**Wiggling toy bulldog puppy**

**Who and why**
- A palm-sized French bulldog puppy for children from four years. Switched on, it shakes its rump and shuffles forward.
- We sell it through large toy chains, which reopen the price every year. It is a cheap impulse buy, so cost per piece comes first, then the face on the shelf.
- Volume: 300,000 a year.

**What it must do**
- Shake its rump 4 to 6 times a second, with the tail end sweeping at least 6 mm from side to side.
- Creep forward on a smooth table at 10 mm/s or more.
- Run at least 0.7 hours on one set of cells.
- No sound, light or remote control. One switch that a small finger can work.

**What it must fit**
- Two LR44 button cells (11.6 x 5.4 mm each, 3 V together), which ship with our whole range.
- The pack: at most 80 mm long, 50 mm wide and 80 mm high.
- At most 40 g.

**Looks**
- Cream coat, big upright ears, glossy blue eyes, black nose, pink collar with a buckle.
- The pack shows the face and the left side. No screws there.

**What children do to it**
- Press on its back with 30 N.
- Hold it or twist its waist while it runs, with up to 0.2 N m. It must carry on afterwards.
- Pull on the head or an ear with 90 N. Nothing may come off.

**Safety and surroundings**
- Toy safety to EN 71-1 and EN 62115. The cells come out only with a tool, and the battery cover's screw can't get lost.
- Dry rooms, tables and smooth floors.

# The design

**One motor to wiggle and walk**

The brief asks for two motions, but button cells can feed only one small motor. A vibrating motor on bristles would creep, but it buzzes and the rump wouldn't sweep. Driven legs would need joints and cranks inside legs about 10 mm thick. I cut the dog at the waist instead and swing the whole rump about an upright pin. The swing is the show, and the soles turn it into travel.

The soles must slip forward and grip backward. Each is a soft pawl, 0.6 mm thick and 5.2 mm wide, raked 30 degrees toward the tail. When a paw goes forward, the pawl folds and the paw slides on hard plastic. When it goes back, friction stands the pawl up, because tan 30 is 0.58 and soft TPE on a table has more than that. A pawl 3 mm long in 40 Shore A (about 1.5 MPa) bends with 3EI/L³ = 0.016 N per mm, against 0.08 N of weight on each paw. At 80 Shore A it would be some six times as stiff and would hardly fold, so the soles' hardness is held to 35 to 45 Shore A.

**What the waist asks of the cells**

Half the dog's weight, 0.16 N, dragged at a friction of 0.8 and 11 mm from the middle, takes 1.4 mN m. Swinging 8 g of rump at a radius of some 17 mm five times a second adds about 0.4. I design for 2 mN m.

A crank pin 1.5 mm off centre, 8 mm behind the waist pin, swings the rump by asin(1.5/8) = 10.8 degrees each way. The pin works hardest when it is 6.5 mm from the waist: 2/6.5 x 1.5 = 0.46 mN m at the crank, say 0.7 with friction. A 6 x 12 mm coreless motor gives 0.06 mN m at 10,000 rpm. Three spur stages of 9 to 29 teeth make 33.5 to 1, so the crank turns at 300 rpm with 0.06 x 33.5 x 0.65 = 1.3 mN m. A single worm stage would need fewer gears, but at some 40% efficiency it leaves 0.8 mN m, which is no margin once the cells sag.

With module 0.3 the wheels are 9.2 mm across. They stack in turn on two 0.8 mm steel pins. The gears are nylon and run in an acetal case. The pins are knurled and pressed into the lid before any gear is there, so pressing them in loads no gear.

The cells and switch fill the chest, and the head hangs out over the front paws. So the gearbox sits behind the waist, inside the rump, where its weight loads the hind paws. It is still screwed to the chest's belly panel. All three leads therefore stay on the front half, and no wire bends at the waist. With no sound or light there is no circuit board, and the slide switch breaks the motor's supply directly.

**A hand on a running dog**

If the crank ran in a rigid fork, a twist of 0.2 N m would put 200/8 = 25 N on its 2 mm pin. Taken 1.45 mm below the hub, that is about 46 MPa of bending, roughly where damp nylon yields. So the fork is a spring: 0.5 mm wire, wound with crossed legs that grip a post on the rump panel with about 10 N mm. The crank pin runs between the legs. At its nearest point it needs 10/15.8 = 0.63 N to open them, which is 4.1 mN m at the waist and twice what walking takes. When a hand holds the rump, a leg opens and the motor keeps turning.

The twist itself must end on something solid. At 13 degrees, 2.2 beyond the crank's stroke, the shoulders of an acetal follower meet the rear edge of the chest's wall. A pad inside thickens that edge from 1.2 to some 2.2 mm, since an ear pulled with the rump held would bring the plain wall to yield. The rump's rim hides any sink mark. Some 7.7 mm out, 0.2 N m is 26 N, on 5.3 mm²: 5 MPa.

The follower turns on a hardened 1.5 mm pin in a 1.56 mm bore about 7 mm long. Four tabs carry it in sockets of the rump shells. The same pin runs up through a lug of the chest into one in the rump's roof.

**A dog that comes out of a mould**

At 300,000 a year every plastic piece is injection moulded. Chest and rump are each split into left and right ABS shells with 1.2 mm walls, drawn sideways, so that flanks and toes come out crisp. Solid legs would sink, so the legs are hollow and open on the inside. A belly panel closes each pair and carries the inner leg faces, splayed 2 degrees for draft. It also shuts the soles into the paws. Slides core the middle toes from below. All body screws go in from the right, which leaves the left side clean.

The head is a face and a back shell, glued at a seam that meets the ears. Together they form a T-shaped lug that the chest shells trap. The ears are separate, since their cupped shape undercuts the skull. Each has a plug in the back shell and a foot held down by the face. The eyes are tinted acrylic, for gloss without paint. A pink TPE collar covers the neck joint.

The cells stand face to face in a well of the chest panel, between two stamped spring contacts. The door has two hooks and an M2 screw, kept on by a clip round its waist. A ribbon draws the cells out.

**Building it**

The gearbox is built on its upturned lid: pins, motor with pinion, three gears, case, screw. The chest panel takes contacts, ribbon, nut, knob and switch, then the gearbox, follower and waist pin. The chest shells close round panel and head. The rump panel comes up with its spring round the crank pin, and the rump shells close over it. Collar, cells and door come last. For service only the door is meant to open, though taking out the two rump screws bares the drive spring and the gearbox.

**Against the brief**

The model still has the 1.5 mm waist pin and the hinge parts and paws described above; neither the stouter hinge nor the new layout of paws and waist that the sweep may call for is in it yet.

- Size: met, 72 x 43 x 70 mm, within 80 x 50 x 80.
- Mass: met, about 32 g of the 40 allowed.
- Looks, two LR44 cells, no sound, light or remote control: met, with cream shells, upright ears, blue eyes, black nose and buckled pink collar.
- Tail sweep: met only against the chest; over the table missed, by the estimate below. Against the chest it is 2 x 28 x sin 10.8° = 10.5 mm in theory; with play I expect about 8 degrees each way, which is still nearly 8 mm. If the chest turns the other way by as much, each half turns about the middle between its paws, 20.6 mm from the pin, and only 2 x (28 - 20.6) x sin 4° = 1 mm of that shows over the table. A longer crank throw would give more, but it asks more torque of the motor and can't make up the 6 mm. My question to the buyer, to be settled before release: may the sweep be measured against the chest? If not, paws and waist have to be laid out anew first, so that the chest stays nearly still while the rump swings, and a sample must show both sweep and travel.
- Shake rate, 4 to 6 a second: missed at a full 3 V, by this estimate. It is 5 at the motor's rated 1.3 mN m, but walking asks only 0.7. With the peak of 3.5 as stall, that gives 6.4 on a full 3 V. Gear ratio or motor winding must be corrected before release; to be tested on fresh and part-used cells.
- Travel: to be tested. If half of a 16 degree swing turns the rump over the table, its middle advances 11 x 0.14 = 1.5 mm, ten times a second: 15 mm/s before slip, against the 10 asked. Friction above 0.58 has to be measured on dry tables and smooth floors.
- Run time: to be tested. 120 mAh at 50 mA is 2.4 hours on paper, but such cells give far less at this drain. I expect about 0.7 hours, with no reserve; if it falls short, the motor must draw less.
- Switch: to be tried by children. It moves 2 mm and has three ridges for a fingertip.
- No screws on the face or left side: met, four are on the right and one is under the belly.
- Hand on the back, 30 N: to be tested. Over the paws the load goes straight down the legs; over the waist it bends the hinge with 15 x 20.6 = 309 N mm, less than a third of what I estimate below to do damage.
- Twist of 0.2 N m: to be tested. The stop face bears it by the sum above, but I have no figure for the hinge and the follower's tabs; both must be worked out before release.
- Head pull, 90 N: with the chest held, the lug's flange sees 45 x 0.78 / 2.39 = 15 MPa, but the head's 1.4 mm floor round the lug and the chest's 1.8 mm deck are still to be worked out, and a pull test must confirm floor, deck and glue. With the rump held, missed. The head sits 22.5 mm ahead of the pin, so the pull puts 2 N m on the hinge, and I estimate lasting damage from 45 to 60 N. A stouter hinge would have to take its room from the gearbox. It is needed all the same before release: a thicker waist pin and stronger parts round it, sized for the 2 N m and for the ear's twist below, and proved by 90 N pulls on head and ear with the rump held.
- Ear pull, 90 N: with the rump held, missed at the same hinge. The ear leans outward, so 90 x 0.49 = 44 N of the pull acts sideways, 24 mm ahead of the pin. That twists the waist with 1.1 N m, which is 143 N on the padded stop face, or 27 MPa. The plain wall would see some 47, about where ABS yields. With the chest held, to be tested; it rests on the trapped foot and the glue, and the foot's stress needs a sum first.
- Cells only with a tool, screw captive: met, by the door's M2 screw and its clip. The two toy standards as a whole are to be tested, including the glued eyes and nose, for which I have no pull figure.
- Cost: not costed. Twenty-two different moulded pieces are many for a cheap toy, and that is the first place to look in the next price round.

design.py (build123d, millimetres) builds the pieces and their assembly, and ends with product, the parts list, where each made piece names the folder of its shop programs. Its other words: bodies: what moves as one, the first standing still; joins: how the copies of a body hold; joints: a tree, each at 0 in the pose drawn; holds_by: the pair that keeps a setting, or hand, or load; flexible: thin and springy; loops: pins that close a linkage; couples: gears, screws, belts and cables; cables: drawn only; order: each copy with the way it comes from, and how far; show: about six seconds of the product at work; along: threaded on before the wire is fixed; in_place: wound, tied or threaded where it sits; yearly: how many are made in a year; spec: the ratings, loads, sizes and flows of such a product; turn: leaves its place by turning; drives: what moves each axis. Part 1 of 3:

FILE: design.py
"""Wiggling French bulldog puppy. The nose points to -x, the dog's left side to -y; the origin is on the floor under the waist pin."""
import math
from functools import cache

from build123d import *


# ---- Moulding
WALL = 1.2  # shells
DRAFT, LEAST_DRAFT = 1, 0.6
PLAY = 0.1  # a side, between moulded pieces
GLUE_GAP = 0.04
LEAD_IN = 0.3  # on pegs, tabs and the mouths of holes
FOOT = 0.45  # the paws stand on their soles, this far off the floor

# ---- Bought parts
SCREW_D, SCREW_L, SCREW_HEAD, SCREW_HEAD_H = 1.7, 6, 3.2, 1.4  # thread-forming
PILOT_D, TIP_ROOM, CLEAR_D, BOSS_D = 1.35, 0.6, 1.85, 3.6
M2, M2_L, M2_HEAD, M2_THREAD, M2_WAIST = 2, 6, 3.8, 2.5, 1.5  # a captive screw: ISO 7046 head, thread at the tip only
NUT_AF, NUT_H = 4, 1.6  # ISO 4032
KEEPER_D, KEEPER_T, KEEPER_MOUTH = 4, 0.4, 1.3  # DIN 6799, on the screw's waist
CELL_D, CELL_H = 11.6, 5.4  # IEC LR44
MOTOR_D, MOTOR_L, MOTOR_SHAFT, MOTOR_SHAFT_OUT, MOTOR_CAP = 6, 12, 0.8, 2.4, 0.4
SWITCH_L, SWITCH_W, SWITCH_H, SWITCH_PITCH, SWITCH_PIN_L = 8.5, 3.7, 3.5, 2.5, 3.2
LEVER_L, LEVER_W, LEVER_OUT, SWITCH_TRAVEL = 2, 1.5, 3, 2
GEAR_PIN_D, GEAR_PIN_L, GEAR_PIN_KNURL = 0.8, 8, 2.2
WAIST_PIN_D, WAIST_PIN_L = 1.5, 16  # ISO 8734
PRESS = 0.04  # interference in plastic; a hook or a blind hole keeps each of these parts in
KNURL_D, KNURL_RIDGES, KNURL_BORE = 0.86, 12, 0.78  # the ridges on the motor's shaft and the gear pins bite into the pinion and the lid
KNURL_FROM, KNURL_L = 0.9, 1.3  # on the motor's shaft

# ---- Body shells
NECK_X, NECK_Z, NECK_RISE = -22.5, 29.8, 30  # the neck's joint lies under the collar and rises behind the head's seam
LUG_L, LUG_W, FLANGE_W, FLANGE_T, DECK_Z = 5.6, 5.6, 8.6, 1.6, 28  # a T-shaped lug under the head is trapped by the chest's deck
CHEST_END = 2.2  # inside the rump
RIM_X, RIM_ARC, RIM_R = -4.5, 44, 0.6  # the rump's rounded rim falls back toward the flanks on an arc
STEP_X, STEP_Y = 4.4, 9.9  # the rump is open below, in front of the step in its rim
CHEST_LUG_Z, RUMP_LUG_Z, PIN_LUG_L = 30.4, 34.2, 4  # undersides of the lugs that the waist pin runs through
RIB_T = 1.15
CHEST_SCREWS = [(-21.8, 23.2), (-8, 30.6)]  # x, z; put in from the right side
RUMP_SCREWS = [(23.7, 20.2), (6.2, 33.2)]  # the rear one lies low, behind the gearbox, and keeps the hind legs together
TUBE_D, TUBE_BORE, TUBE_FLOOR, BOSS_SPIGOT = 5.3, 3.5, 1.7, 0.6

# A fine seam leaves the middle of the chest and runs down the front of each foreleg, as (y, z)
LEG_SEAM, SEAM_R = [(0.5, 15.4), (-3, 15), (-6, 14.6), (-9, 14), (-11, 12.9), (-12, 11.2), (-12.4, 9.2), (-12.6, 7.6)], 0.15

# ---- Belly panels, which carry the inner faces of the legs
SPLAY, STRIP_T, STRIP_R, ARCH_R = 2, 1.45, 0.9, 1.5  # the inner faces are flat and splayed, so that they draw without slides
CHEST_BELLY, CHEST_ARCH, CHEST_PLATE = 12.8, 6.6, (-18, 2, 7.7)  # underside, half width between the legs, (front, back, half width)
RUMP_BELLY, RUMP_ARCH, RUMP_PLATE = 12.3, 6.3, (STEP_X, 22.5, 6.1)
CHEST_FLOOR, RUMP_FLOOR = CHEST_BELLY + WALL, RUMP_BELLY + WALL
# The rump panel's wings lie on the shells' floors, as (front, back, tip); a rib of each shell holds the first one down
RUMP_WINGS, WING_ROOT, WING_T, WING_LAP = [(4.9, 6.9, 9.1), (11.5, 15, 7.4)], 5.3, 1.1, 1.1
HOUSING_L, RAIL_Z, RAIL_T, RAIL_Y = 8.6, 18.6, 1.6, 8.9  # the chest panel hangs by a rail on each side, in a socket of the shell
FRONT_WINDOW = [(-20, CHEST_FLOOR), (-20.5, 9.8), (-21.2, 6.2), (-24.2, 5.5), (-25.1, 3.2), (-23.7, 0.6), (-17.4, 0.6), (-16.2, 3), (-14.2, 10.3),
                (-13.6, CHEST_FLOOR)]
REAR_WINDOW = [(21.5, RUMP_FLOOR), (20.8, 8.4), (20.2, 6.2), (16.8, 6), (15.8, 3.7), (17.6, 0.7), (24.8, 0.7), (26.2, 3.5), (26.9, 8.6), (24.2, RUMP_FLOOR)]
# Pockets that core out the legs and the paws, with their depths from the middle
FRONT_POCKETS = [([(-19, 16), (-19.7, 9.8), (-20.6, 3), (-16.9, 3), (-14.9, 10.3), (-14.4, 16)], 14.4),
                 ([(-23.9, 4.8), (-23.9, 2.6), (-17.2, 2.6), (-17.2, 4.8)], 16)]
REAR_POCKETS = [([(16.2, 17.6), (16.6, 14.5), (19.2, 13.3), (21.7, 13.1), (21.8, 10), (22.4, 7.5), (22.4, 3), (25.4, 3), (26.1, 8.6), (21.9, 17.6)], 12.1),
                ([(16.9, 4.9), (16.9, 2.6), (24.2, 2.6), (24.2, 4.9)], 14.6)]
FRONT_TOE, REAR_TOE = ((-26.1, -13.5), 2.4, 5), ((15, -12), 2.1, 5.8)  # the middle toes are cored from below: place, diameter, height

# ---- Soles
# Their TPE has 40 Shore A, 35 to 45: a hard pawl doesn't fold under the dog's weight
# Each is a soft pawl, raked toward the tail. A paw that moves forward folds it with 0.01 N and slides on its hard underside.
# A paw that moves back stands up on it, since tan 30 is less than its friction, until it lies against the front of its slot.
SOLE_X = (-20.6, 20.6)  # the pawls' roots
SOLE_Y, SOLE_W, PAWL_T, PAWL_RAKE, PAWL_FOLD = 8.6, 5.2, 0.6, 30, 1
SOLE_L, SOLE_Z, SOLE_TOP, SOLE_KEY = 5, 2.6, 5, 0.9  # its head is keyed inside the paw, and the panel shuts it in

# ---- Cell well, door and switch
WELL_X, WELL_L, WELL_W, WELL_WALL = -9.2, 12.2, 12, 1.1  # so wide that the second cell's round edge slips past the first, which its leaf has pushed over
RIBBON_W, RIBBON_T, RIBBON_ROOT, RIBBON_TAIL = 5, 0.1, 5, 10  # glued to the well's front, it runs over the cells and draws them out
CELL_Z = CHEST_FLOOR + RIBBON_T + 0.05 + CELL_D / 2
WELL_TOP = CELL_Z + CELL_D / 2 + RIBBON_T + 0.15
CONTACT_T, CONTACT_W, CONTACT_Y, CONTACT_Z, CONTACT_H, BEND_R = 0.15, 5.6, 6.55, 13.8, 10.4, 0.6
CONTACT_SLOT, LIP_W, LIP_H = 0.2, 0.9, 1.5  # two lips keep the contact's foot against the wall, and the leaf's root with it
TAG_W, TAG_BEND, TAG_FLAT, TAG_L, TAG_HOLE = 2, 10.7, 0.2, 2.4, 0.8
LEAF_W, LEAF_SLOT, LEAF_ROOT, LEAF_TIP, LEAF_WINDOW, LEAF_ANGLE, TIP_ANGLE = 3.4, 0.3, 1.2, 0.6, 8.8, 9, 30
LEAF_PRELOAD = 0.75  # each leaf presses with 1.3 N on cells 5.4 thick, and with 0.5 N on the thinnest, 5.0
# The leaf is so long that its crest lies on the cell
LEAF_L = (CONTACT_Y - CELL_H - CONTACT_T - (2 * BEND_R + CONTACT_T) * (1 - math.cos(math.radians(LEAF_ANGLE)))) / math.sin(math.radians(LEAF_ANGLE))
HOUSING_TOP, TAG_TOP = CONTACT_Z + TAG_BEND + 0.2, CONTACT_Z + TAG_BEND + BEND_R + CONTACT_T
DOOR_T, DOOR_TAIL_W, DOOR_END, HOOK_Y, HOOK_W, HOOK_L, HOOK_T = 1.8, 6.6, 3.1, 4.1, 2, 1, 1.1
DOOR_Z, DOOR_FRONT = CHEST_FLOOR - DOOR_T, WELL_X - WELL_L / 2 + 2 * PLAY
NUT_Z = 16.2
MARK_AT, MARK_L, MARK_W, MARK_DEPTH = (-1.2, 5.4), 2.4, 0.6, 0.25  # plus and minus, sunk beside the well
SWITCH_X, SWITCH_Z, CRADLE_Y, CRADLE_H = -18.3, CHEST_FLOOR + 1.25, 7, 3
SWITCH_TOP = SWITCH_Z + SWITCH_H
KNOB_L, KNOB_W, KNOB_Z = 3.4, 4, 10.1  # the block under the chest
GRIP_L, GRIP_W, GRIP_H, GRIP_PITCH = 2.2, 0.8, 0.35, 1  # three ridges under it, for a fingertip
KNOB_ARM_W, KNOB_ARM_T, KNOB_SPAN, KNOB_SLOT = 1.2, 1.05, 9.8, KNOB_W + SWITCH_TRAVEL + 0.7  # its arms slide between the panel and the switch
LEDGE_Y, LEDGE_Z = 2.4, 27.6  # carries the leads over the follower's arm

# ---- Gearbox: three stages of 9 to 29 teeth, 33.5 to 1
MODULE, PINION_TEETH, WHEEL_TEETH, PRESSURE_ANGLE = 0.3, 9, 29, 20
PINION_SHIFT, WHEEL_SHIFT, TOOTH_THINNING, TIP_RELIEF = 0.3, -0.15, 0.025, 0.015
CENTRES, CRANK_X, IDLER_ANGLE, MOTOR_ANGLE = 5.75, 8, 28, -28
CRANK_AT = (CRANK_X, 0)
IDLER_AT, MOTOR_AT = ((CRANK_X + CENTRES * math.cos(math.radians(a)), CENTRES * math.sin(math.radians(a))) for a in (IDLER_ANGLE, MOTOR_ANGLE))
WHEEL_T, PINION_T, GEAR_BORE, THRUST_D = 1.2, 1.5, 0.9, 2.1
CASE_Z, CASE_FLOOR, CASE_WALL, CASE_R, LID_Z, LID_T = 15.4, 1, 1, 5.9, 21.1, 1
CRANK_Z = CASE_Z + CASE_FLOOR + 0.05
IDLER_Z = CRANK_Z + 0.05
FIRST_Z = IDLER_Z + PINION_T
LID_TOP, BRIDGE_TOP = LID_Z + LID_T, LID_Z + 1.8  # the lid is thicker where it carries the gearbox and the waist pin
PINION_Z = LID_TOP - MOTOR_SHAFT_OUT  # pressed on flush with the shaft's tip
IDLER_BOSS_D, END_FLOAT = 3, 0.1  # bosses under the lid keep both compound gears down
DOWELS, DOWEL_D, DOWEL_L = [(1.9, -1.8), (17.3, -4)], 1.3, 2  # they guide the case before the pin and the hub enter it
PAD_TOP, SLEEVE_TOP = 24.4, 28.1
CATCH_W, CATCH_BARB, CATCH_H, CATCH_Z = 1.8, 0.4, 1.3, LID_TOP + MOTOR_L + 0.15  # snaps over the motor's end
CRANK_HUB_D, CRANK_PIN_D, THROW = 5.2, 2, 1.5
POSTS, POST_D, CASE_SCREW = [(-0.2, -5.3), (-0.2, 5.3)], 3.8, (18.7, -1.3)
TONGUE_X, TONGUE_W = -1.95, 6.6
WAIST_PIN_Z, GEAR_PIN_Z = 20, 15.6  # each pin is pressed home on the floor of a blind hole
SWING = math.degrees(math.asin(THROW / CRANK_X))

# ---- Drive spring
# Its crossed legs grip a post of the rump panel with 10 N mm, and are the slot that the crank pin runs in. They stay shut up to 4 mN m at the waist.
# Twisted from a dead centre to the far stop, one leg gives 3.2 mm: 1.1 N on the crank pin, and 1,300 MPa in the wire.
WIRE_D, COIL_R, COIL_PITCH, COIL_X, LEG_GAP, LEG_ANGLE, LEG_TIP, SPRING_PRELOAD = 0.5, 1.5, 0.55, 22.3, 2.2, 20, 5.5, 20
STAY_X, ARBOR_D, ARBOR_TOP, SPRING_LAND, SPRING_ROOM = 12.4, 2.2, 16.6, 0.25, 4.3
SPRING_Z, COIL_ANGLE = RUMP_FLOOR + SPRING_LAND + WIRE_D / 2, 540 + 2 * LEG_ANGLE
SPRING_TOP = SPRING_Z + COIL_PITCH * COIL_ANGLE / 360 + WIRE_D / 2
# Wherever the rump hangs in the waist's play, the crank pin reaches past both legs, and the gap over the post is narrower than the wire.
STAY_TOP, STAY_LEAD, CRANK_PIN_Z, CRANK_PIN_LEAD = SPRING_TOP + 0.05, 0.1, 13.05, 0.2
TROUGH_Z, TROUGH_WALL, SHELF_Z = CRANK_PIN_Z - 0.25, 1, SPRING_TOP + PLAY
LEG_Y = (LEG_GAP + WIRE_D) / 2
LEG_CROSSING = (LEG_Y + COIL_R * (2 * math.cos(math.radians(LEG_ANGLE)) - 1)) / math.sin(math.radians(LEG_ANGLE))
LEG_L = COIL_X - 2 * COIL_R * math.sin(math.radians(LEG_ANGLE)) - LEG_CROSSING * math.cos(math.radians(LEG_ANGLE)) - LEG_TIP

# ---- Follower: a yoke on the waist pin with a tab in each rump shell, an arm past the motor, and a cross bar with two more tabs
BAR_X, BAR_T = 21.1, 2.3
ARM_Z, ARM_T, ARM_Y, ARM_W = 24.7, 2.4, 4.8, 3.6
YOKE_Y, YOKE_TAB_X, YOKE_TAB_Y = 8.8, 5.4, 10.8
TAB_X, TAB_L, TAB_Y = 17.9, 2.4, 10.1
STOP_ANGLE, STOP_Y = 13, 5.8  # the yoke's shoulders meet the chest's end, level with the pivot, when a hand twists the waist
STOP_PAD_Y = 6.6  # from here outward a pad thickens the chest's end, just clear of the shoulder's inner corner at the stop
PIVOT_D, PIVOT_BORE, PIVOT_TOP = 3.8, 1.56, CHEST_LUG_Z - 0.2  # a close running fit, so that the rump hardly nods

# ---- Head
SKULL_Z = 47.8
EYE_AT, EYE_YAW, EYE_D, EYE_DOME, EYE_BACK = (-34.9, -8.8, 47.4), 23, 5.4, 1.3, 0.9
STEM_D, STEM_L = 1.8, 2.8  # eyes and nose
NOSE_X, NOSE_Z, NOSE_L = -40.4, 45.6, 2.7
NOSE_OUTLINE = [(0, 2), (2, 1.6), (2.8, 0.3), (1.9, -1.3), (0, -2.4), (-1.9, -1.3), (-2.8, 0.3), (-2, 1.6)]
NOSTRIL_AT, NOSTRIL_R = (-2.45, 1.25, 0), 0.7
MOUTH_R = 0.3
PHILTRUM = [(-41.6, 0, 43.6), (-41.8, 0, 42.2), (-41.6, 0, 40.9), (-40.9, 0, 39.7)]
LIP = [(-41.2, 1.3, 39.3), (-41.3, 2.9, 38.6), (-40.9, 4.8, 37.4), (-39.8, 5.7, 36.5), (-38.1, 5.7, 35.8), (-35.4, 6.2, 35.4), (-33.4, 8.3, 36.1),
       (-31.2, 10.2, 37.3)]
HEAD_PEGS, HEAD_PEG_D, HEAD_PEG_L, HEAD_POST_D, HEAD_HOLE_L = [(0, 54.5), (-6.5, 39), (6.5, 39)], 1.6, 2, 2.4, 6  # y, z
EAR_AT, EAR_YAW, EAR_LEAN, EAR_ROLL = (-24.1, -11.2, 54.1), 22, 10, 28  # turned outward, leaning forward, spread
# Control points of the ear's outline and its scoop, outward and up
EAR_OUTLINE = [(-1.7, -4.1), (-7.8, -2.5), (-8.6, 6.9), (-5.2, 16.3), (0.8, 18), (4, 15.4), (7.7, 7.4), (10.7, -0.6), (7.2, -5.1)]
EAR_SCOOP = [(-1.6, -2.8), (-6.1, -1.8), (-7, 7), (-4.3, 15.1), (0.4, 16.5), (2.9, 14.7), (6.8, 7.3), (7.2, 0.5), (4.6, -2.1)]
# Rings from the ear's back into its hollow: the outline (0) or the scoop (1), its size, and its depth
EAR_RINGS = [(0, 0.14, -7.1), (0, 0.3, -6.7), (0, 0.5, -5.7), (0, 0.7, -4.2), (0, 0.86, -2.6), (0, 0.97, -1.2), (0, 1.02, 0), (0.2, 1, 0.85), (0.85, 1, 0.85),
             (1, 0.99, 0), (1, 0.93, -1.1), (1, 0.82, -2.3), (1, 0.66, -3.5), (1, 0.48, -4.5), (1, 0.3, -5.2), (1, 0.14, -5.5)]
# The ear's root: a plug in a notch of the head's back, with a foot under a ledge of the face. Outlines run outward and forward
EAR_PLUG = [(-4.9, -2), (2.9, 1), (2.9, -5.6), (0.5, -6.3), (-2.3, -5.9), (-4, -4.9), (-4.9, -3.9)]
EAR_FOOT, FOOT_T = [(-3.4, -3.6), (-3.3, -0.6), (0.7, 1.2), (1.9, -1.9)], 2.2
PLUG_CROWN, PLUG_CORE = [(-5.4, 2.3), (0, 1.8), (3.8, -0.8)], ((0.3, -3.9), 2, -0.2)  # its top follows the skull; it is cored from below
EAR_LEDGE, EAR_LAND = (9.1, 55.1, 42), (6.5, 59.15, 21)  # y, z and tilt; the land is flat, so that the face slides in under the ear's inner lip
LEDGE_W, LAND_L, LAND_W = 7.4, 5, 1.5

# ---- Collar; angles run from the back round the right side to the front
COLLAR_AT, COLLAR_TILT, COLLAR_R, COLLAR_T, COLLAR_H, COLLAR_FLARE = (-20, 0, 32.9), 26, 10.4, 2.1, 4.5, 1  # the bore hugs the neck and flares under the jowls
KEY_L, KEY_W, KEY_H = 1.2, 2, 1.7  # inside the throat, keeps the buckle in front
# It is open at the nape, where a barbed lug on each end snaps into the head
COLLAR_GAP, CLASP_Y, CLASP_Z, CLASP_W, CLASP_H, CLASP_BARB, CLASP_X = 1.2, 2.3, 37.55, 1.6, 1.5, 0.4, (-10.2, -12.6, -13.9)  # root, barb, tip
BUCKLE_FROM, BUCKLE_TO, BUCKLE_H, BUCKLE_BAR, BUCKLE_FRONT, BUCKLE_RELIEF = 189, 225, 5.8, 1, 1.7, 0.55
STUD_ANGLES, STUD_D, LOOP_ANGLE, LOOP_SPAN = (239, 271), 1.8, 281, 9
STITCH_RUNS, STITCH_PITCH, STITCH_Z = [(7, 26), (203, 22)], 7, 1.4  # first angle and number


# ---- Sculpting: the skin is a list of masses that flow into each other. Each gives its distance from a point, and how far it blends; a negative blend carves.
def egg(centre, radii, blend, full=2, back=None):
    """An ellipsoid, squarer as full rises over 2, with a radius of its own toward the tail. Off the middle it stands on both sides."""
    (cx, cy, cz), (front, ry, rz) = centre, radii

    def away(x, y, side, z):
        rx = back if back and x > cx else front
        u, v, w = abs(x - cx) / rx, abs(side - cy if cy else y) / ry, abs(z - cz) / rz
        a, b, c = u ** (full - 1), v ** (full - 1), w ** (full - 1)
        total = a * u + b * v + c * w + 1e-12
        return (total - total ** (1 - 1 / full)) / (math.hypot(a / rx, b / ry, c / rz) + 1e-12)
    return away, blend


def limb(start, end, blend):
    """A tapered rod with round ends, from one (x, y, z, radius) to another."""
    (x0, y0, z0, r0), length = start, math.dist(start[:3], end[:3])
    ax, ay, az, taper = ((b - a) / length for a, b in zip(start, end))
    lean = taper / math.sqrt(1 - taper ** 2)

    def away(x, y, side, z):
        px, py, pz = x - x0, (side if y0 or ay else y) - y0, z - z0
        along = px * ax + py * ay + pz * az
        off = math.sqrt(abs(px * px + py * py + pz * pz - along * along))
        foot = min(max(along + off * lean, 0), length)
        return math.hypot(off, along - foot) - r0 - taper * foot
    return away, blend


def eyelid(centre, radius, thickness, blend):
    """A ring round the eye's line of sight."""
    cos, sin = math.cos(math.radians(EYE_YAW)), math.sin(math.radians(EYE_YAW))

    def away(x, y, side, z):
        px, py, pz = x - centre[0], side - centre[1], z - centre[2]
        along = py * sin - px * cos
        return math.hypot(math.sqrt(abs(px * px + py * py + pz * pz - along * along)) - radius, along) - thickness
    return away, blend


def arch(half, top, blend):
    """Carves the gap between the legs."""
    def away(x, y, side, z):
        u, v = side - half - math.tan(math.radians(SPLAY)) * (top - z) + ARCH_R, z - top + ARCH_R
        return math.hypot(max(u, 0), max(v, 0)) + min(max(u, v), 0) - ARCH_R
    return away, -blend


def trim(normal, at, blend):
    """Carves away all that lies beyond a plane."""
    nx, ny, nz = normal
    return (lambda x, y, side, z: at - nx * x - ny * y - nz * z), -blend


def depth(masses, x, y, z):
    """How far a point lies outside the blended masses."""
    side, total = math.hypot(y, 0.5), 1e3
    for away, blend in masses:
        sign = 1 if blend > 0 else -1
        a, b, reach = sign * total, away(x, y, side, z), abs(blend)
        total = sign * (min(a, b) - max(reach - abs(a - b), 0) ** 3 / (6 * reach * reach))
    return total


def on_skin(masses, start, way, inset=0):
    """Where a line from a point inside comes out of the masses."""
    (x, y, z), (dx, dy, dz) = start, way

    def outside(t):
        return depth(masses, x + dx * t, y + dy * t, z + dz * t) + inset
    a, at_a = 0, outside(0)
    while (at_b := outside(b := a + min(max(-at_a, 0.4), 4))) < 0:
        a, at_a = b, at_b
    while abs(at_c := outside(c := (a * at_b - b * at_a) / (at_b - at_a))) > 1e-4:
        a, at_a, b, at_b = (c, at_c, b, at_b / 2) if at_c < 0 else (a, at_a / 2, c, at_c)
    return Vector(x + dx * c, y + dy * c, z + dz * c)


def faired(rows, count):
    """So many rows at even steps along the cubic B-spline that the given rows control."""
    rows = [[2 * a - b for a, b in zip(rows[0], rows[1])], *rows, [2 * a - b for a, b in zip(rows[-1], rows[-2])]]
    for k in range(count):
        place = k * (len(rows) - 3) / (count - 1)
        i = min(int(place), len(rows) - 4)
        t = place - i
        weights = ((1 - t) ** 3, 3 * t ** 3 - 6 * t * t + 4, -3 * t ** 3 + 3 * t * t + 3 * t + 1, t ** 3)
        yield [sum(w * v for w, v in zip(weights, column)) / 6 for column in zip(*rows[i:i + 4])]


def closed(points):
    return Wire([Edge.make_spline(points, periodic=True, parameters=list(range(len(points) + 1)))])


def sculpt(masses, spine, rings, points, plane=Plane.XY, inset=0, crowd=0):
    """A loft through rings round a spine of (x, y, z, rise): each is where a cone about the plane's normal meets the skin.
    The first and the last are flat. An even number of rings that doesn't end in 8 keeps the loft free of ripples."""
    turns = [t + crowd * math.sin(t) for t in (math.tau * k / points + 0.6 for k in range(points))]
    sections = []
    for *centre, rise in faired(spine, rings):
        ways = (plane.x_dir * math.cos(t) + plane.y_dir * math.sin(t) + plane.z_dir * math.tan(math.radians(rise)) for t in turns)
        sections.append([on_skin(masses, centre, tuple(way.normalized()), inset) for way in ways])
    for i in (0, -1):
        height = sum(p.dot(plane.z_dir) for p in sections[i]) / points
        sections[i] = [p + plane.z_dir * (height - p.dot(plane.z_dir)) for p in sections[i]]
    return Solid.make_loft([closed(ring) for ring in sections[::-1]])


def left_only(masses):
    """The masses with nothing added on the right, and rounded off a little past the middle."""
    def left(away):
        return lambda x, y, side, z: away(x, y, side if y < 0 else 0.5, z)
    return [(left(away), blend) for away, blend in masses] + [trim((0, 1, 0), 7, 4)]


DOWN = (0, 0, -1)
RIBCAGE = [egg((-6.8, 0, 21.8), (16.3, 10.3, 12.3), 1, 2.6, 14.9),
           egg((-18.9, 0, 23.8), (9, 10.4, 9.9), 4, 2.2),  # breast
           egg((-19, 0, 17.8), (4.8, 11, 4.8), 1.5, 2.4),  # brisket
           limb((-17.5, 0, 28, 9.8), (-20.5, 0, 34, 10.7), 2)]  # neck
FORELEG = [egg((-17.1, 8.9, 20.5), (6.6, 6.5, 8.7), 6),  # shoulder
           limb((-16.5, 11.9, 14.4, 5), (-17.9, 12.8, 3.6, 4.5), 4)]
FOREPAW = [limb((-17, 9.6, 12.5, 3.6), (-19, 9.8, 3.5, 3.5), 1.5),  # inner side of the leg
           egg((-20.8, 12.3, 2.9), (4.6, 4.8, 3.7), 2.5),
           egg((-21.6, 16.2, 3.7), (3.4, 2.2, 3.1), 2, 2.2, 4.5),  # three toes
           egg((-24.9, 13.5, 3.6), (4.1, 2.8, 3.3), 0.8, 2.2, 6),
           limb((-23.6, 13.4, 4.4, 2.4), (-19, 13, 4.7, 2.5), 0.6),  # its instep
           egg((-22.6, 8.9, 3.2), (3.9, 2.4, 3.4), 0.7, 2.2, 5)]
CHEST = left_only([*RIBCAGE, trim(DOWN, -12.6, 2), *FORELEG, *FOREPAW, arch(CHEST_ARCH, CHEST_BELLY, 1.2), trim(DOWN, 0.2, 1.5)])
CHEST_SPINE = [(-21, -12.6, 3.4, -75), (-21, -12.6, 3.4, -52), (-21, -12.6, 3.4, -34), (-21, -12.6, 3.4, -21), (-21, -12.6, 3.4, -9), (-20.6, -12.6, 3.4, 3),
               (-20, -12.6, 3.5, 15), (-19.3, -12.6, 4, 26), (-18.3, -12.4, 5.5, 24), (-17.5, -12, 9, 0), (-17, -11.7, 13, -20), (-16.5, -11, 18, -38),
               (-16, -10, 22, -45), (-15, -8, 23, -40), (-14, -6, 23, -27), (-13, -4, 23, -10), (-13, -2, 24, 12), (-14, -1, 25, 32), (-17, 0, 28, 50),
               (-19, 1, 32, 68), (-20, 2, 33, 85)]
CHEST_ROOM_SPINE = [(-16.5, -6, 13.6, 0), (-16, -5, 16, -1), (-15, -4, 18.5, -1), (-14, -3, 21, 0), (-14, -2, 24, 12), (-14, -1, 25, 32), (-17, 0, 28, 50),
                    (-19, 1, 32, 68), (-20, 2, 33, 85)]

HAUNCH = [egg((0, 0, 21.7), (22, 13, 14.8), 1, 2.3),  # waist
          egg((8.4, 0, 24.6), (15, 10.9, 14.3), 4, 2.3, 16.9),  # croup
          egg((16, 0, 17.5), (10, 8.5, 7), 4, 3, 10.6),  # belly
          egg((20, 0, 24), (6, 9, 7), 2, 2.5, 6.2),  # seat
          egg((13.2, 5.4, 23.8), (9.7, 10.7, 12.2), 3, 2.1, 9.8),  # thigh
          trim((-1, 0, 0), 10, 3)]
HIND_LEG = [limb((16.4, 10.3, 19.4, 5.2), (23.4, 10.5, 12.7, 4.4), 4),
            limb((22, 3, 18, 3.5), (23.3, 8, 14, 3.6), 2)]  # fills in on the inner side of the hock
HIND_PAW = [limb((25, 10.3, 9.8, 4.1), (25.1, 11.4, 3.7, 3.8), 1.5),
            limb((22.9, 9.3, 11.9, 3.3), (23.3, 9.5, 3.8, 3.4), 1.5),  # inner side of the leg
            egg((21.6, 11.9, 3.3), (4.8, 4.4, 3.9), 2, 2.2),
            egg((18.9, 15.2, 3.8), (3.6, 2.2, 3.1), 2, 2.2, 4.5),  # three toes
            egg((16.8, 12, 4), (4.2, 2.7, 3.6), 0.8, 2.2, 6),
            limb((18.2, 12, 5.1, 2.4), (23, 11.6, 5.3, 2.5), 0.6),  # its instep
            egg((18.3, 8.4, 3.7), (3.8, 2.2, 3.3), 0.7, 2.2, 6)]
TAIL = limb((23.5, 0, 28.5, 2.8), (27, 0, 27.8, 1.7), 2)  # a stub
RUMP = left_only([*HAUNCH, trim(DOWN, -12.2, 2.5), *HIND_LEG, *HIND_PAW, TAIL, arch(RUMP_ARCH, 12, 1.2), trim(DOWN, 0.2, 1.5)])
RUMP_SPINE = [(21, -12, 3.5, -75), (21, -12, 3.5, -52), (21, -12, 3.5, -34), (21, -12, 3.5, -21), (21, -12, 3.5, -9), (21.4, -12, 3.5, 3), (22, -11.8, 3.6, 14),
              (22.7, -11.6, 4.2, 24), (23.6, -11.2, 5.5, 22), (23, -10.5, 9.5, 8), (22, -10, 13.5, -9), (20.5, -9, 15.5, -21), (19, -8, 18.5, -26),
              (18, -7, 21, -27), (17, -6, 22.5, -26), (16.5, -4.5, 24, -23), (15.5, -3.5, 25, -14), (14, -2.5, 25.5, -4), (12.5, -1.5, 26, 8),
              (11, -0.5, 26, 22), (9.5, 0.5, 26, 36), (9, 1.5, 25.5, 52), (9, 2, 26, 68), (8, 3, 27, 85)]
RUMP_ROOM_SPINE = [(14, -2, 13.2, 0), (14, -2, 15.5, -1), (14, -2, 18, -1), (14, -2, 21, 0), (13, -2, 23, 10), (11, -1, 24, 28), (10, 1, 25, 48),
                   (9, 2, 26, 68), (8, 3, 27, 85)]
SOLE_PLANE = Plane((0, -12, FOOT), (1, 0, 0), (0, -math.tan(math.radians(DRAFT)), 1))  # the paws' undersides have draft

SKULL = [egg((NECK_X, 0, SKULL_Z), (15.6, 14.1, 12.3), 1, 2.2, 10.2),
         limb((-21.2, 0, 31, 10.3), (NECK_X, 0, 41, 10.8), 4),  # neck
         egg((NECK_X, 0, 39.6), (15, 12.5, 7.6), 4, 2.1, 11.6),  # jowls
         trim(DOWN, -26, 3)]
BROW = egg((-31.3, 5, 51.4), (6.3, 6.4, 5.6), 3)
FURROW = limb((-38.9, 0, 50.5, 0.7), (-37.3, 0, 55.5, 0.7), -3)  # between the brows
MUZZLE = [egg((-33.8, 0, 37), (6.7, 6, 4.1), 3),  # chin
          egg((-35.6, 0, 43.5), (6, 5.4, 4.7), 3),
          egg((-33, 5.3, 40.4), (6, 4.6, 4.5), 4, 2, 10)]  # cheek
FLEW = limb((-39.2, 2.5, 42.1, 3.2), (-37.8, 4.6, 39.7, 4.1), 1.4)
FACE = [*SKULL, BROW,
        egg((-37.6, 9.6, 47.8), (3.6, 5, 4.4), -3),  # eye socket
        limb((-32, 9.9, 47.5, 1.9), (-27, 10.3, 47.5, 2.8), 2),  # temple
        egg((-32.4, 7.5, 47.5), (3.5, 3.9, 3.9), 0.8),  # eyeball
        eyelid((-34.6, 8.65, 47.5), 3, 0.65, 0.7),
        FURROW,
        *MUZZLE,
        FLEW,
        egg((-39.3, 0, 45.6), (2.1, 3.3, 2.4), 1, 2.6, 4),  # bridge
        limb((-38, 0, 48.2, 0.9), (-37.3, 3.6, 46.8, 0.6), 0.6),  # two folds over the nose
        limb((-39.6, 1.2, 47.3, 0.8), (-39, 3.5, 45.5, 0.6), 0.6)]
FACE_ROOM = [*SKULL, BROW, egg((-37.6, 9.8, 47.6), (3.9, 5.2, 4.6), -3.5), FURROW, *MUZZLE, (FLEW[0], 2.4),
             egg((NOSE_X - 2, 0, NOSE_Z), (2, 4, 3.2), -2, 3)]  # the nose's seat
FORWARD, BACKWARD = Plane((0, 0, 0), (0, 0, -1), (-1, 0, 0)), Plane((0, 0, 0), (0, 0, -1), (1, 0, 0))
FACE_SPINE = [(-21.5, 0, 44, 0), (-23, 0, 44, 8), (-24, 0, 44, 17), (-25, 0, 44, 24), (-26, 0, 44, 30), (-26.5, 0, 44, 35), (-27, 0, 44, 40),
              (-27.5, 0, 44, 45), (-28, 0, 44, 50), (-28.5, 0, 44.3, 55), (-29, 0, 44.7, 60), (-29.5, 0, 45.1, 66), (-30, 0, NOSE_Z, 72),
              (-30.5, 0, NOSE_Z, 78), (-31, 0, NOSE_Z, 84)]
FACE_ROOM_SPINE = [(-21, 0, 43, 0), (-24, 0, 43, 8), (-26, 0, 43, 20), (-28, 0, 43, 33), (-29, 0, 43, 46), (-30, 0, 43, 59), (-30.5, 0, 43, 72), (-31, 0, 43, 86)]
NAPE_SPINE = [(-24, 0, 43, 0), (-23, 0, 43, 6), (-22, 0, 43, 14), (-22, 0, 42, 26), (-22, 0, 41, 40), (-22, 0, 40, 56), (-22, 0, 39.6, 72), (-22, 0, 39.6, 88)]


# ---- Planes and sketches that several pieces share
LOW = (Align.CENTER, Align.CENTER, Align.MIN)
COLLAR = Location(COLLAR_AT, (0, -COLLAR_TILT, 0))
LEFT_EAR, RIGHT_EAR = (Plane(Pos(EAR_AT[0], side * EAR_AT[1], EAR_AT[2]) * Rot(Z=side * EAR_YAW - 90) * Rot(X=90 + EAR_LEAN) * Rot(Z=-side * EAR_ROLL))
                       for side in (1, -1))
EAR_DOWN = Plane((0, 3, 0), (1, 0, 0), (0, -1, 0))  # above the root, in the ear's own coordinates


def level(z):
    return Plane.XY.offset(z)


def span(x0, x1, y0, y1, mode=Mode.ADD):
    """A rectangle from side to side, in the open sketch."""
    with Locations(((x0 + x1) / 2, (y0 + y1) / 2)):
        Rectangle(abs(x1 - x0), abs(y1 - y0), mode=mode)


def rod(places, d, start, end, taper=0, mode=Mode.ADD, plane=Plane.XY):
    """Round posts or holes in the open part, from start to end along the plane's normal; d at the start."""
    with BuildSketch(plane.offset(start)) as rounds:
        with Locations(*places):
            Circle(d / 2)
    extrude(rounds.sketch, end - start, taper=taper, mode=mode)


def cones(places, d0, d1, start, end, mode, plane):
    (low, low_d), (high, high_d) = sorted(((start, d0), (end, d1)))
    with Locations(plane.offset(low)), Locations(*places):
        Cone(low_d / 2, high_d / 2, high - low, align=LOW, mode=mode)


def pegs(places, d, root, tip, plane=Plane.XY, lead=LEAD_IN):
    """Round pegs in the open part, with a lead-in at the tip."""
    shoulder = tip - math.copysign(lead, tip - root)
    rod(places, d, root, shoulder, plane=plane)
    cones(places, d, d - 2 * lead, shoulder, tip, Mode.ADD, plane)


def bores(places, d, mouth, floor, plane=Plane.XY, lead=LEAD_IN):
    """Round holes in the open part, with a lead-in at the mouth."""
    rod(places, d, mouth, floor, mode=Mode.SUBTRACT, plane=plane)
    cones(places, d + 2 * lead, d, mouth, mouth + math.copysign(lead, floor - mouth), Mode.SUBTRACT, plane)


def socket(x, length, z, height, y, play):
    """Leaves a frame standing in the open room of a left shell: it takes a tab that comes from the middle."""
    with BuildPart(mode=Mode.PRIVATE) as frame:
        with BuildSketch(Plane.XZ.offset(y)):
            span(x - RIB_T, x + length + RIB_T, z - RIB_T, z + height + RIB_T)
        extrude(amount=10, taper=-LEAST_DRAFT)
        with BuildSketch(Plane.XZ.offset(y)):
            span(x - play, x + length + play, z - play, z + height + play)
        extrude(amount=10, taper=LEAST_DRAFT, mode=Mode.SUBTRACT)
    add(frame.part, mode=Mode.SUBTRACT)


def groove(path, radius, inside):
    """A round groove along points of the skin, half sunk into it."""
    rings = []
    for k, centre in enumerate(path):
        along = (path[min(k + 1, len(path) - 1)] - path[max(k - 1, 0)]).normalized()
        across = along.cross(centre - inside).normalized()
        rings.append(closed([centre + (across.cross(along) * math.cos(t * math.tau / 8) + across * math.sin(t * math.tau / 8)) * radius for t in range(8)]))
    return Solid.make_loft(rings)


def neck_line(lift=0):
    """The joint between chest and head, from front to back, as (x, z)."""
    return [(NECK_X - 25, NECK_Z + lift), (NECK_X, NECK_Z + lift), (NECK_X + 20, NECK_Z + lift + 20 * math.tan(math.radians(NECK_RISE)))]


def leg_window(corners, play=0):
    """The outline of a leg's inner face."""
    with BuildSketch(Plane.XZ) as window:
        Polygon(*corners, align=None)
        fillet(window.vertices().filter_by_position(Axis.Y, -5, 11), 1.6)
        if play:
            offset(amount=play, kind=Kind.INTERSECTION)
    return window.sketch


def arch_section(half, belly, grow=0):
    """The gap between the legs, seen from the front."""
    spread = (belly + 1) * math.tan(math.radians(SPLAY))
    return [(-half - grow - spread, -1), (half + grow + spread, -1), (half + grow, belly), (-half - grow, belly)]


def pawl_face(z, side):
    """The pawl's front (-1) or back (1) at this height, as (x, z)."""
    rake = math.radians(PAWL_RAKE)
    return (SOLE_Z - z) * math.tan(rake) + side * PAWL_T / 2 / math.cos(rake), z


def sole_head():
    """A sole's head, seen from the side: from behind the pawl, over the top and round its key."""
    half, key = SOLE_L / 2, SOLE_Z - SOLE_KEY
    return [(half, SOLE_Z), (half, SOLE_TOP), (-half, SOLE_TOP), (-half, key), (SOLE_KEY - half, key), (SOLE_KEY - half, SOLE_Z), pawl_face(SOLE_Z, -1)]


# ---- Body shells
def leg_seats(window, half, belly, pockets, toe, sole_x):
    """Cuts the rebate for the panel, the pockets behind it, the toe's core and the seat for the sole into the open shell."""
    with BuildPart() as rebate:
        extrude(leg_window([(x, z if z > 1 else -2) for x, z in window], PLAY), 12, both=True)  # open below
        with BuildSketch(Plane.YZ):
            Polygon(*arch_section(half, belly + 2, STRIP_T), align=None)
        extrude(amount=40, both=True, mode=Mode.INTERSECT)
    add(rebate.part, mode=Mode.SUBTRACT)
    for corners, reach in pockets:
        with BuildSketch(Plane.XZ.offset(1)) as hollow:
            Polygon(*corners, align=None)
            fillet(hollow.vertices(), 0.8)
        extrude(hollow.sketch, reach - 1, dir=(0, -1, 0), taper=DRAFT, mode=Mode.SUBTRACT)
    at, d, height = toe
    rod([at], d, 0, height, DRAFT, Mode.SUBTRACT)
    with BuildSketch(Plane.XZ.offset(half)) as seat:
        neck, heel = pawl_face(SOLE_Z, 1)[0] + PAWL_FOLD / 2, pawl_face(0, 1)[0] + PAWL_FOLD
        with Locations((sole_x, 0)):
            Polygon(*sole_head(), pawl_face(-1, -1), (heel, -1), (heel, 2 * FOOT), (neck, SOLE_Z - 0.5), (neck, SOLE_Z), align=None)
        offset(amount=PLAY, kind=Kind.INTERSECTION)
    extrude(seat.sketch, SOLE_Y + SOLE_W + PLAY - half, dir=(0, -1, 0), taper=LEAST_DRAFT, mode=Mode.SUBTRACT)


def screw_holes(screws, right):
    """The left shell has bosses with a spigot; the right has the tubes that take the spigots and sink the heads."""
    if right:
        rod(screws, BOSS_D + PLAY, -1, BOSS_SPIGOT, mode=Mode.SUBTRACT, plane=Plane.XZ)
        rod(screws, CLEAR_D, 0, TUBE_FLOOR + 1, mode=Mode.SUBTRACT, plane=Plane.XZ)
        rod(screws, TUBE_BORE, TUBE_FLOOR, 18, -LEAST_DRAFT, Mode.SUBTRACT, Plane.XZ)
    else:
        pegs(screws, BOSS_D, 0, -BOSS_SPIGOT, Plane.XZ)
        rod(screws, PILOT_D, -BOSS_SPIGOT, SCREW_L - TUBE_FLOOR + TIP_ROOM, mode=Mode.SUBTRACT, plane=Plane.XZ)


@cache
def chest_skin():
    with BuildPart() as skin:
        add(sculpt(CHEST, CHEST_SPINE, 80, 96, crowd=0.4))
        split(bisect_by=SOLE_PLANE)
        with BuildSketch(Plane.XZ) as side:
            Polygon((NECK_X - 25, -3), (CHEST_END, -3), (CHEST_END, neck_line()[-1][1]), *neck_line()[::-1], align=None)
        extrude(side.sketch, 25, taper=DRAFT, mode=Mode.INTERSECT)
        inside, line = Vector(-17, -8, 14), Edge.make_spline([Vector(-19, y, z) for y, z in LEG_SEAM])
        add(groove([on_skin(CHEST, line @ (k / 19), (-1, 0, 0)) for k in range(20)], SEAM_R, inside), mode=Mode.SUBTRACT)
    return skin.part


@cache
def chest_room():
    with BuildPart() as room:
        add(sculpt(left_only(RIBCAGE + FORELEG), CHEST_ROOM_SPINE, 26, 72, inset=WALL))
        deck_end = NECK_X + LUG_L / 2 + 1
        roof = neck_line(-1.5)
        with BuildSketch(Plane.XZ.offset(-1)) as side:
            Polygon((-40, CHEST_FLOOR), (8, CHEST_FLOOR), (8, roof[2][1]), roof[2],
                    (deck_end, roof[1][1] + (deck_end - NECK_X) * math.tan(math.radians(NECK_RISE))), (deck_end, DECK_Z), (-40, DECK_Z), align=None)
        extrude(side.sketch, 25, taper=DRAFT, mode=Mode.INTERSECT)
        with BuildSketch(Plane.XZ.offset(-2)) as lug:  # for the waist pin
            span(-PIN_LUG_L / 2, PIN_LUG_L, CHEST_LUG_Z, 40)
        extrude(lug.sketch, 12, taper=-LEAST_DRAFT, mode=Mode.SUBTRACT)
        with BuildSketch(Plane.XZ.offset(SWITCH_PITCH + 0.8)) as web:  # hangs from the front boss, and holds the switch back and down
            face = SWITCH_X - SWITCH_W / 2 - PLAY
            span(face - RIB_T, face, SWITCH_TOP - 1.5, CHEST_SCREWS[0][1] - 1)
            span(face, SWITCH_X, SWITCH_TOP + PLAY, SWITCH_TOP + PLAY + RIB_T)
        extrude(web.sketch, 14, taper=-LEAST_DRAFT, mode=Mode.SUBTRACT)
        with BuildSketch(Plane.XZ.offset(CONTACT_Y - 0.4)) as rib:  # holds the contact down
            span(WELL_X - TAG_W, WELL_X + TAG_W, TAG_TOP + 2 * PLAY, TAG_TOP + 2 * PLAY + RIB_T)
        extrude(rib.sketch, 6, taper=-LEAST_DRAFT, mode=Mode.SUBTRACT)
        socket(WELL_X - HOUSING_L / 2, HOUSING_L, RAIL_Z, RAIL_T, CHEST_PLATE[2] + 1.5 * PLAY, 0.08)
        with BuildSketch(Plane.XZ.offset(STOP_PAD_Y)) as pad:  # backs the wall where the follower's shoulder meets it; on the right it joins the leads' ledge
            span(-0.5, CHEST_END + 1, ARM_Z - PLAY, LEDGE_Z + RIB_T / 2)
        extrude(pad.sketch, 5, taper=-LEAST_DRAFT, mode=Mode.SUBTRACT)
    return room.part


def chest_shell(right):
    with BuildPart() as shell:
        add(chest_skin())
        with BuildPart(mode=Mode.SUBTRACT):
            add(chest_room())
            rod(CHEST_SCREWS, TUBE_D if right else BOSS_D, -2, 18, -LEAST_DRAFT, Mode.SUBTRACT, Plane.XZ)
            if right:
                with BuildSketch(Plane.XZ.offset(LEDGE_Y)) as ledge:
                    span(-1.5, 1.5, LEDGE_Z, LEDGE_Z + RIB_T)
                extrude(ledge.sketch, 8, taper=-LEAST_DRAFT, mode=Mode.SUBTRACT)
        with BuildSketch(Plane.XZ.offset(-1)) as seat:  # for the panel
            span(FRONT_WINDOW[0][0] - 1.3 * PLAY, 8, 8, CHEST_FLOOR + 2.3)
        extrude(seat.sketch, 1 + CHEST_PLATE[2] + PLAY, taper=LEAST_DRAFT, mode=Mode.SUBTRACT)
        leg_seats(FRONT_WINDOW, CHEST_ARCH, CHEST_BELLY, FRONT_POCKETS, FRONT_TOE, SOLE_X[0])
        with Locations((NECK_X, 0, DECK_Z - 1)):
            Box(LUG_L + PLAY, LUG_W + PLAY, 8, align=LOW, mode=Mode.SUBTRACT)
        with Locations(COLLAR * Pos(-COLLAR_R, 0, -KEY_H / 2)):
            Box(2 * (KEY_L + PLAY), KEY_W + PLAY, KEY_H + PLAY, mode=Mode.SUBTRACT)
        rod([(0, 0)], WAIST_PIN_D + PLAY, PIVOT_TOP, RUMP_LUG_Z, mode=Mode.SUBTRACT)
        screw_holes(CHEST_SCREWS, right)
        if right:
            mirror(about=Plane.XZ, mode=Mode.REPLACE)
    return shell.part


def make_chest_left():
    return chest_shell(right=False)


def make_chest_right():
    return chest_shell(right=True)


@cache
def rump_skin():
    with BuildPart() as skin:
        add(sculpt(RUMP, RUMP_SPINE, 92, 112))
        split(bisect_by=SOLE_PLANE)
        with Locations((RIM_X + RIM_ARC, 0, 0)):
            Cylinder(RIM_ARC, 100, mode=Mode.INTERSECT)
        fillet(skin.faces().filter_by(GeomType.CYLINDER).edges(), RIM_R)
        split(bisect_by=Plane.XZ)
    return skin.part

@cache
def rump_room():
    with BuildPart() as room:
        add(sculpt(left_only(HAUNCH), RUMP_ROOM_SPINE, 32, 72, inset=WALL))
        with BuildSketch(Plane.XZ.offset(-1)) as side:
            span(RIM_X - 1, 40, RUMP_FLOOR - PLAY, 45)
        extrude(side.sketch, 25, taper=LEAST_DRAFT, mode=Mode.INTERSECT)
        with BuildSketch(Plane.XZ.offset(-2)) as lug:  # takes the top of the waist pin
            span(-PIN_LUG_L / 2, PIN_LUG_L / 2, RUMP_LUG_Z, 45)
        extrude(lug.sketch, 12, taper=-LEAST_DRAFT, mode=Mode.SUBTRACT)
        socket(YOKE_TAB_X, TAB_L, ARM_Z, ARM_T, YOKE_Y + PLAY, 0.06)
        socket(TAB_X, TAB_L, ARM_Z, ARM_T, ARM_Y + ARM_W + PLAY, 0.06)
        front, back, tip = RUMP_WINGS[0]
        with BuildSketch(Plane.XZ.offset(tip - WING_LAP)) as rib:  # holds the panel's wing down
            span(front - 2 * PLAY, back - 3 * PLAY, RUMP_FLOOR + WING_T + PLAY, RUMP_FLOOR + WING_T + PLAY + RIB_T)
        extrude(rib.sketch, 5, taper=-LEAST_DRAFT, mode=Mode.SUBTRACT)
        with BuildSketch(Plane.XZ.offset(-2)) as shelf:  # behind the arbor, keeps the spring's coil down
            span(COIL_X + ARBOR_D / 2 + 1.5 * PLAY, 40, SHELF_Z, SHELF_Z + RIB_T)
        extrude(shelf.sketch, 10, taper=-LEAST_DRAFT, mode=Mode.SUBTRACT)
    return room.part


def rump_shell(right):
    with BuildPart() as shell:
        add(rump_skin())
        with BuildPart(mode=Mode.SUBTRACT):
            add(rump_room())
            rod(RUMP_SCREWS, TUBE_D if right else BOSS_D, -2, 18, -LEAST_DRAFT, Mode.SUBTRACT, Plane.XZ)
        with BuildSketch(Plane.XZ.offset(-1)) as seat:  # for the panel
            span(RIM_X - 2, REAR_WINDOW[-1][0] + 2 * PLAY, 8, RUMP_FLOOR + 0.4)
        extrude(seat.sketch, 1 + RUMP_PLATE[2] + PLAY, taper=LEAST_DRAFT, mode=Mode.SUBTRACT)
        with BuildSketch(Plane.XZ.offset(-1)) as step:  # the chest swings here
            span(RIM_X - 2, STEP_X, 8, 18)
        extrude(step.sketch, 1 + STEP_Y, taper=DRAFT, mode=Mode.SUBTRACT)
        leg_seats(REAR_WINDOW, RUMP_ARCH, RUMP_BELLY, REAR_POCKETS, REAR_TOE, SOLE_X[1])
        rod([(0, 0)], WAIST_PIN_D + 0.25, RUMP_LUG_Z - 1, WAIST_PIN_Z + WAIST_PIN_L + 0.3, mode=Mode.SUBTRACT)
        screw_holes(RUMP_SCREWS, right)
        if right:
            mirror(about=Plane.XZ, mode=Mode.REPLACE)
    return shell.part


def make_rump_left():
    return rump_shell(right=False)


def make_rump_right():
    return rump_shell(right=True)


def belly(window, half, underside, plate):
    """A panel without its fittings: the plate under the belly, and the inner faces of two legs with their edges rounded."""
    with BuildPart(mode=Mode.PRIVATE) as panel:
        with BuildSketch(Plane.YZ):
            Polygon(*arch_section(half, underside + WALL, STRIP_T), align=None)
            with BuildSketch(mode=Mode.SUBTRACT) as gap:
                Polygon(*arch_section(half, underside), align=None)
                fillet(gap.vertices().group_by(Axis.Y)[-1], ARCH_R)
        extrude(amount=40, both=True)
        extrude(leg_window(window), 12, both=True, mode=Mode.INTERSECT)
        inner = [e for e in panel.edges() if all(abs(p.Y) < half + 0.6 and p.Z < underside + 0.01 for p in (e @ 0, e @ 1))]
        arch_lines = [e for e in inner if e.length > 2 and abs((e % 0).X) > 0.999 and e.center().Z > 10]
        fillet([e for e in inner if e not in arch_lines], STRIP_R)
        with BuildSketch(level(underside)):
            span(plate[0], plate[1], -plate[2], plate[2])
        extrude(amount=WALL)
    return panel.part


def vault(grow, bottom, radius):
    """The cell well's shape, so much larger than its inside."""
    height, lean = WELL_TOP + grow - bottom, 90 - LEAST_DRAFT
    with BuildPart(mode=Mode.PRIVATE) as block:
        with BuildSketch(Plane.XZ) as side:
            with Locations((WELL_X, bottom)):
                Trapezoid(WELL_L + 2 * grow, height, lean, align=LOW[1:])
            fillet(side.vertices().group_by(Axis.Y)[-1], radius)
        extrude(amount=WELL_W, both=True)
        with BuildSketch(Plane.YZ):
            with Locations((0, bottom)):
                Trapezoid(WELL_W + 2 * grow, height + 1, lean, align=LOW[1:])
        extrude(amount=30, both=True, mode=Mode.INTERSECT)
    return block.part


def well(grow=0):
    """The room for the cells."""
    return vault(grow, CHEST_BELLY - 0.6 - grow, 5.5)


def make_chest_panel():
    front, back, edge = WELL_X - WELL_L / 2, WELL_X + WELL_L / 2, CHEST_PLATE[2]
    with BuildPart() as panel:
        add(belly(FRONT_WINDOW, CHEST_ARCH, CHEST_BELLY, CHEST_PLATE))
        add(vault(WELL_WALL, CHEST_FLOOR, 4.5))
        with BuildPart():  # housings round the contacts, with the rails; their sides draw both ways from the rails
            with BuildSketch(level(CHEST_FLOOR)):
                span(WELL_X - HOUSING_L / 2, WELL_X + HOUSING_L / 2, -2 * edge, 2 * edge)
            extrude(amount=HOUSING_TOP - CHEST_FLOOR, taper=LEAST_DRAFT)
            with BuildSketch(Plane.YZ):
                lean, top = math.tan(math.radians(LEAST_DRAFT)), RAIL_Z + RAIL_T
                side = [(edge, CHEST_FLOOR), (edge + lean * (RAIL_Z - CHEST_FLOOR), RAIL_Z), (RAIL_Y, RAIL_Z), (RAIL_Y, top), (edge + lean * (HOUSING_TOP - top), top),
                        (edge, HOUSING_TOP)]
                outline = Polygon(*side, *[(-y, z) for y, z in side[::-1]], align=None)
                chamfer([v for v in outline.vertices() if abs(v.X) > RAIL_Y - PLAY], LEAD_IN)
            extrude(amount=30, both=True, mode=Mode.INTERSECT)
        for gap, height in ((KNOB_SLOT, SWITCH_Z - CHEST_FLOOR), (SWITCH_L + 2 * PLAY, CRADLE_H)):  # under the switch, and at its ends
            with BuildSketch(level(CHEST_FLOOR)) as cradle:
                span(FRONT_WINDOW[0][0], front - WELL_WALL / 2, -CRADLE_Y, CRADLE_Y)
                with Locations((SWITCH_X, 0)):
                    Rectangle(2 * SWITCH_W, gap, mode=Mode.SUBTRACT)
                    Rectangle(KNOB_ARM_W + 3 * PLAY, 2 * CRADLE_Y, mode=Mode.SUBTRACT)
            extrude(cradle.sketch, height)
        with BuildSketch(level(CHEST_FLOOR)) as posts:  # carry the gearbox
            for x, y in POSTS:
                span(back + 0.5, x, y - POST_D / 2, y + POST_D / 2)
            with Locations(*POSTS):
                Circle(POST_D / 2)
        extrude(posts.sketch, LID_Z - CHEST_FLOOR, taper=DRAFT)
        with BuildSketch(level(CHEST_FLOOR)) as bridge:  # holds the door's nut
            span(back + 0.5, CHEST_PLATE[1], POSTS[0][1], POSTS[1][1])
        extrude(bridge.sketch, NUT_Z + NUT_H - CHEST_FLOOR, taper=DRAFT)
        add(well(), mode=Mode.SUBTRACT)
        with BuildSketch(level(NUT_Z)) as nut:
            RegularPolygon(NUT_AF / 2 + 0.02, 6, major_radius=False, rotation=30)
        extrude(nut.sketch, NUT_H + 1, taper=-LEAST_DRAFT, mode=Mode.SUBTRACT)
        with BuildSketch(level(CHEST_BELLY)) as through:  # for the door's tail, and for the knob; the shells close that one in front
            span(back - 1, DOOR_END, -DOOR_TAIL_W / 2 - PLAY, DOOR_TAIL_W / 2 + PLAY)
            span(SWITCH_X - SWITCH_W, front - WELL_WALL, -KNOB_SLOT / 2, KNOB_SLOT / 2)
        extrude(through.sketch, WALL, mode=Mode.SUBTRACT)
        with BuildSketch(level(CHEST_FLOOR)) as notches:  # the door's hooks rest on their floors
            for y in (-HOOK_Y, HOOK_Y):
                span(front - WELL_WALL - 0.02, front + 0.9, y - HOOK_W / 2 - 0.15, y + HOOK_W / 2 + 0.15)
        extrude(notches.sketch, 14, taper=-LEAST_DRAFT, mode=Mode.SUBTRACT)
        wide, inside = CONTACT_W / 2 + PLAY, CELL_H - 2 * PLAY
        for floor, half, near, far in ((CONTACT_Z, wide, CONTACT_Y - CONTACT_SLOT, CONTACT_Y),  # the contacts drop in from above, each with its foot into a slot
                                       (CONTACT_Z, wide - LIP_W, inside, CONTACT_Y),  # open between the slot's lips
                                       (CONTACT_Z + LIP_H, wide, inside, CONTACT_Y), (HOUSING_TOP, wide + 2 * PLAY, inside, edge + PLAY)):
            with BuildSketch(level(floor)) as pockets:
                for way in (-1, 1):
                    span(WELL_X - half, WELL_X + half, way * near, way * far)
            extrude(pockets.sketch, 14, taper=-LEAST_DRAFT, mode=Mode.SUBTRACT)
        with BuildSketch(Plane.YZ.offset(WELL_X)) as ramps:  # lead into the slots
            y, z = CONTACT_Y - CONTACT_SLOT, CONTACT_Z + LIP_H
            Polygon((y, z - 2 * LEAD_IN), (y, z), (y - LEAD_IN / 2, z), align=None)
            mirror(about=Plane.YZ)
        extrude(ramps.sketch, wide, both=True, mode=Mode.SUBTRACT)
        rod([(0, 0)], KEEPER_D + 0.5, CHEST_FLOOR, CHEST_FLOOR + KEEPER_T + 0.15, mode=Mode.SUBTRACT)
        bores([(0, 0)], M2 + 0.2, CHEST_FLOOR + KEEPER_T + 0.15, NUT_Z)
        bores(POSTS, PILOT_D, LID_Z, BRIDGE_TOP - SCREW_L - TIP_ROOM)
        with BuildSketch(level(CHEST_BELLY)) as marks:  # plus on the left, minus on the right
            x, y = MARK_AT
            with Locations((x, -y), (x, y)):
                Rectangle(MARK_L, MARK_W)
            with Locations((x, -y)):
                Rectangle(MARK_W, MARK_L)
        extrude(marks.sketch, MARK_DEPTH, mode=Mode.SUBTRACT)
    return panel.part


def make_rump_panel():
    with BuildPart() as panel:
        add(belly(REAR_WINDOW, RUMP_ARCH, RUMP_BELLY, RUMP_PLATE))
        with BuildSketch(level(RUMP_FLOOR)):
            for front, back, tip in RUMP_WINGS:
                for way in (-1, 1):
                    span(front, back, way * WING_ROOT, way * tip)
        extrude(amount=WING_T)
        chamfer([e for e in panel.edges().filter_by(Axis.X) if abs(e.center().Y) > RUMP_PLATE[2] + PLAY and e.center().X < RUMP_WINGS[1][1]], LEAD_IN)
        step = STAY_X - LEG_GAP / 2 - 2 * PLAY
        with BuildSketch(level(RUMP_FLOOR)):  # the spring lies on a land
            span(step, COIL_X + COIL_R, -SPRING_ROOM, SPRING_ROOM)
        extrude(amount=SPRING_LAND)
        with BuildSketch(level(RUMP_BELLY)):  # the crank pin reaches past it into a trough, which swells the belly
            span(RUMP_PLATE[0], step + TROUGH_WALL, -SPRING_ROOM - TROUGH_WALL, SPRING_ROOM + TROUGH_WALL)
        extrude(amount=TROUGH_Z - TROUGH_WALL - RUMP_BELLY, taper=30)
        with BuildSketch(level(TROUGH_Z)):
            span(RUMP_PLATE[0] - 1, step, -SPRING_ROOM, SPRING_ROOM)
        extrude(amount=RUMP_FLOOR - TROUGH_Z, mode=Mode.SUBTRACT)
        pegs([(STAY_X, 0)], LEG_GAP, RUMP_FLOOR, STAY_TOP, lead=STAY_LEAD)
        pegs([(COIL_X, 0)], ARBOR_D, RUMP_FLOOR, ARBOR_TOP)
    return panel.part


def make_drive_spring():
    """The lower leg starts at the origin and runs along x; the coil winds tighter as either leg is pushed outward."""
    with BuildPart() as spring:
        with BuildLine() as wire:
            leg = Line((0, 0), (LEG_L, 0))
            knee = JernArc(leg @ 1, leg % 1, COIL_R, LEG_ANGLE)
            crossing = Line(knee @ 1, knee @ 1 + (knee % 1) * LEG_CROSSING)
            rise = COIL_PITCH * COIL_ANGLE / 360
            coil = Helix(COIL_PITCH, rise, COIL_R, lefthand=True, mode=Mode.PRIVATE)
            add(coil.moved(Location((COIL_X - LEG_TIP, LEG_Y, 0), (0, 0, 90 + LEG_ANGLE))))
            add([e.mirror(Plane.XZ.offset(-LEG_Y)).moved(Location((0, 0, rise))) for e in (leg.edge(), knee.edge(), crossing.edge())])
        with BuildSketch(Plane.YZ):
            Circle(WIRE_D / 2)
        sweep(path=wire.wire())
    return spring.part


def make_ribbon():
    """Round the cells' centre, seen from the side: up the well's front, over the cells, down its back, and forward on the door."""
    r, floor = CELL_D / 2 + RIBBON_T + 0.02, CHEST_FLOOR + RIBBON_T / 2 + 0.02 - CELL_Z
    with BuildPart() as ribbon:
        with BuildSketch(Plane.XZ):
            with BuildLine():
                root = Line((-r, -RIBBON_ROOT), (-r, 0))
                loop = JernArc(root @ 1, root % 1, r, -180)
                fall = Line(loop @ 1, (r, floor + 1))
                fold = JernArc(fall @ 1, fall % 1, 1, -90)
                Line(fold @ 1, (r - RIBBON_TAIL, floor))
            trace(line_width=RIBBON_T)
        extrude(amount=RIBBON_W / 2, both=True)
    return ribbon.part
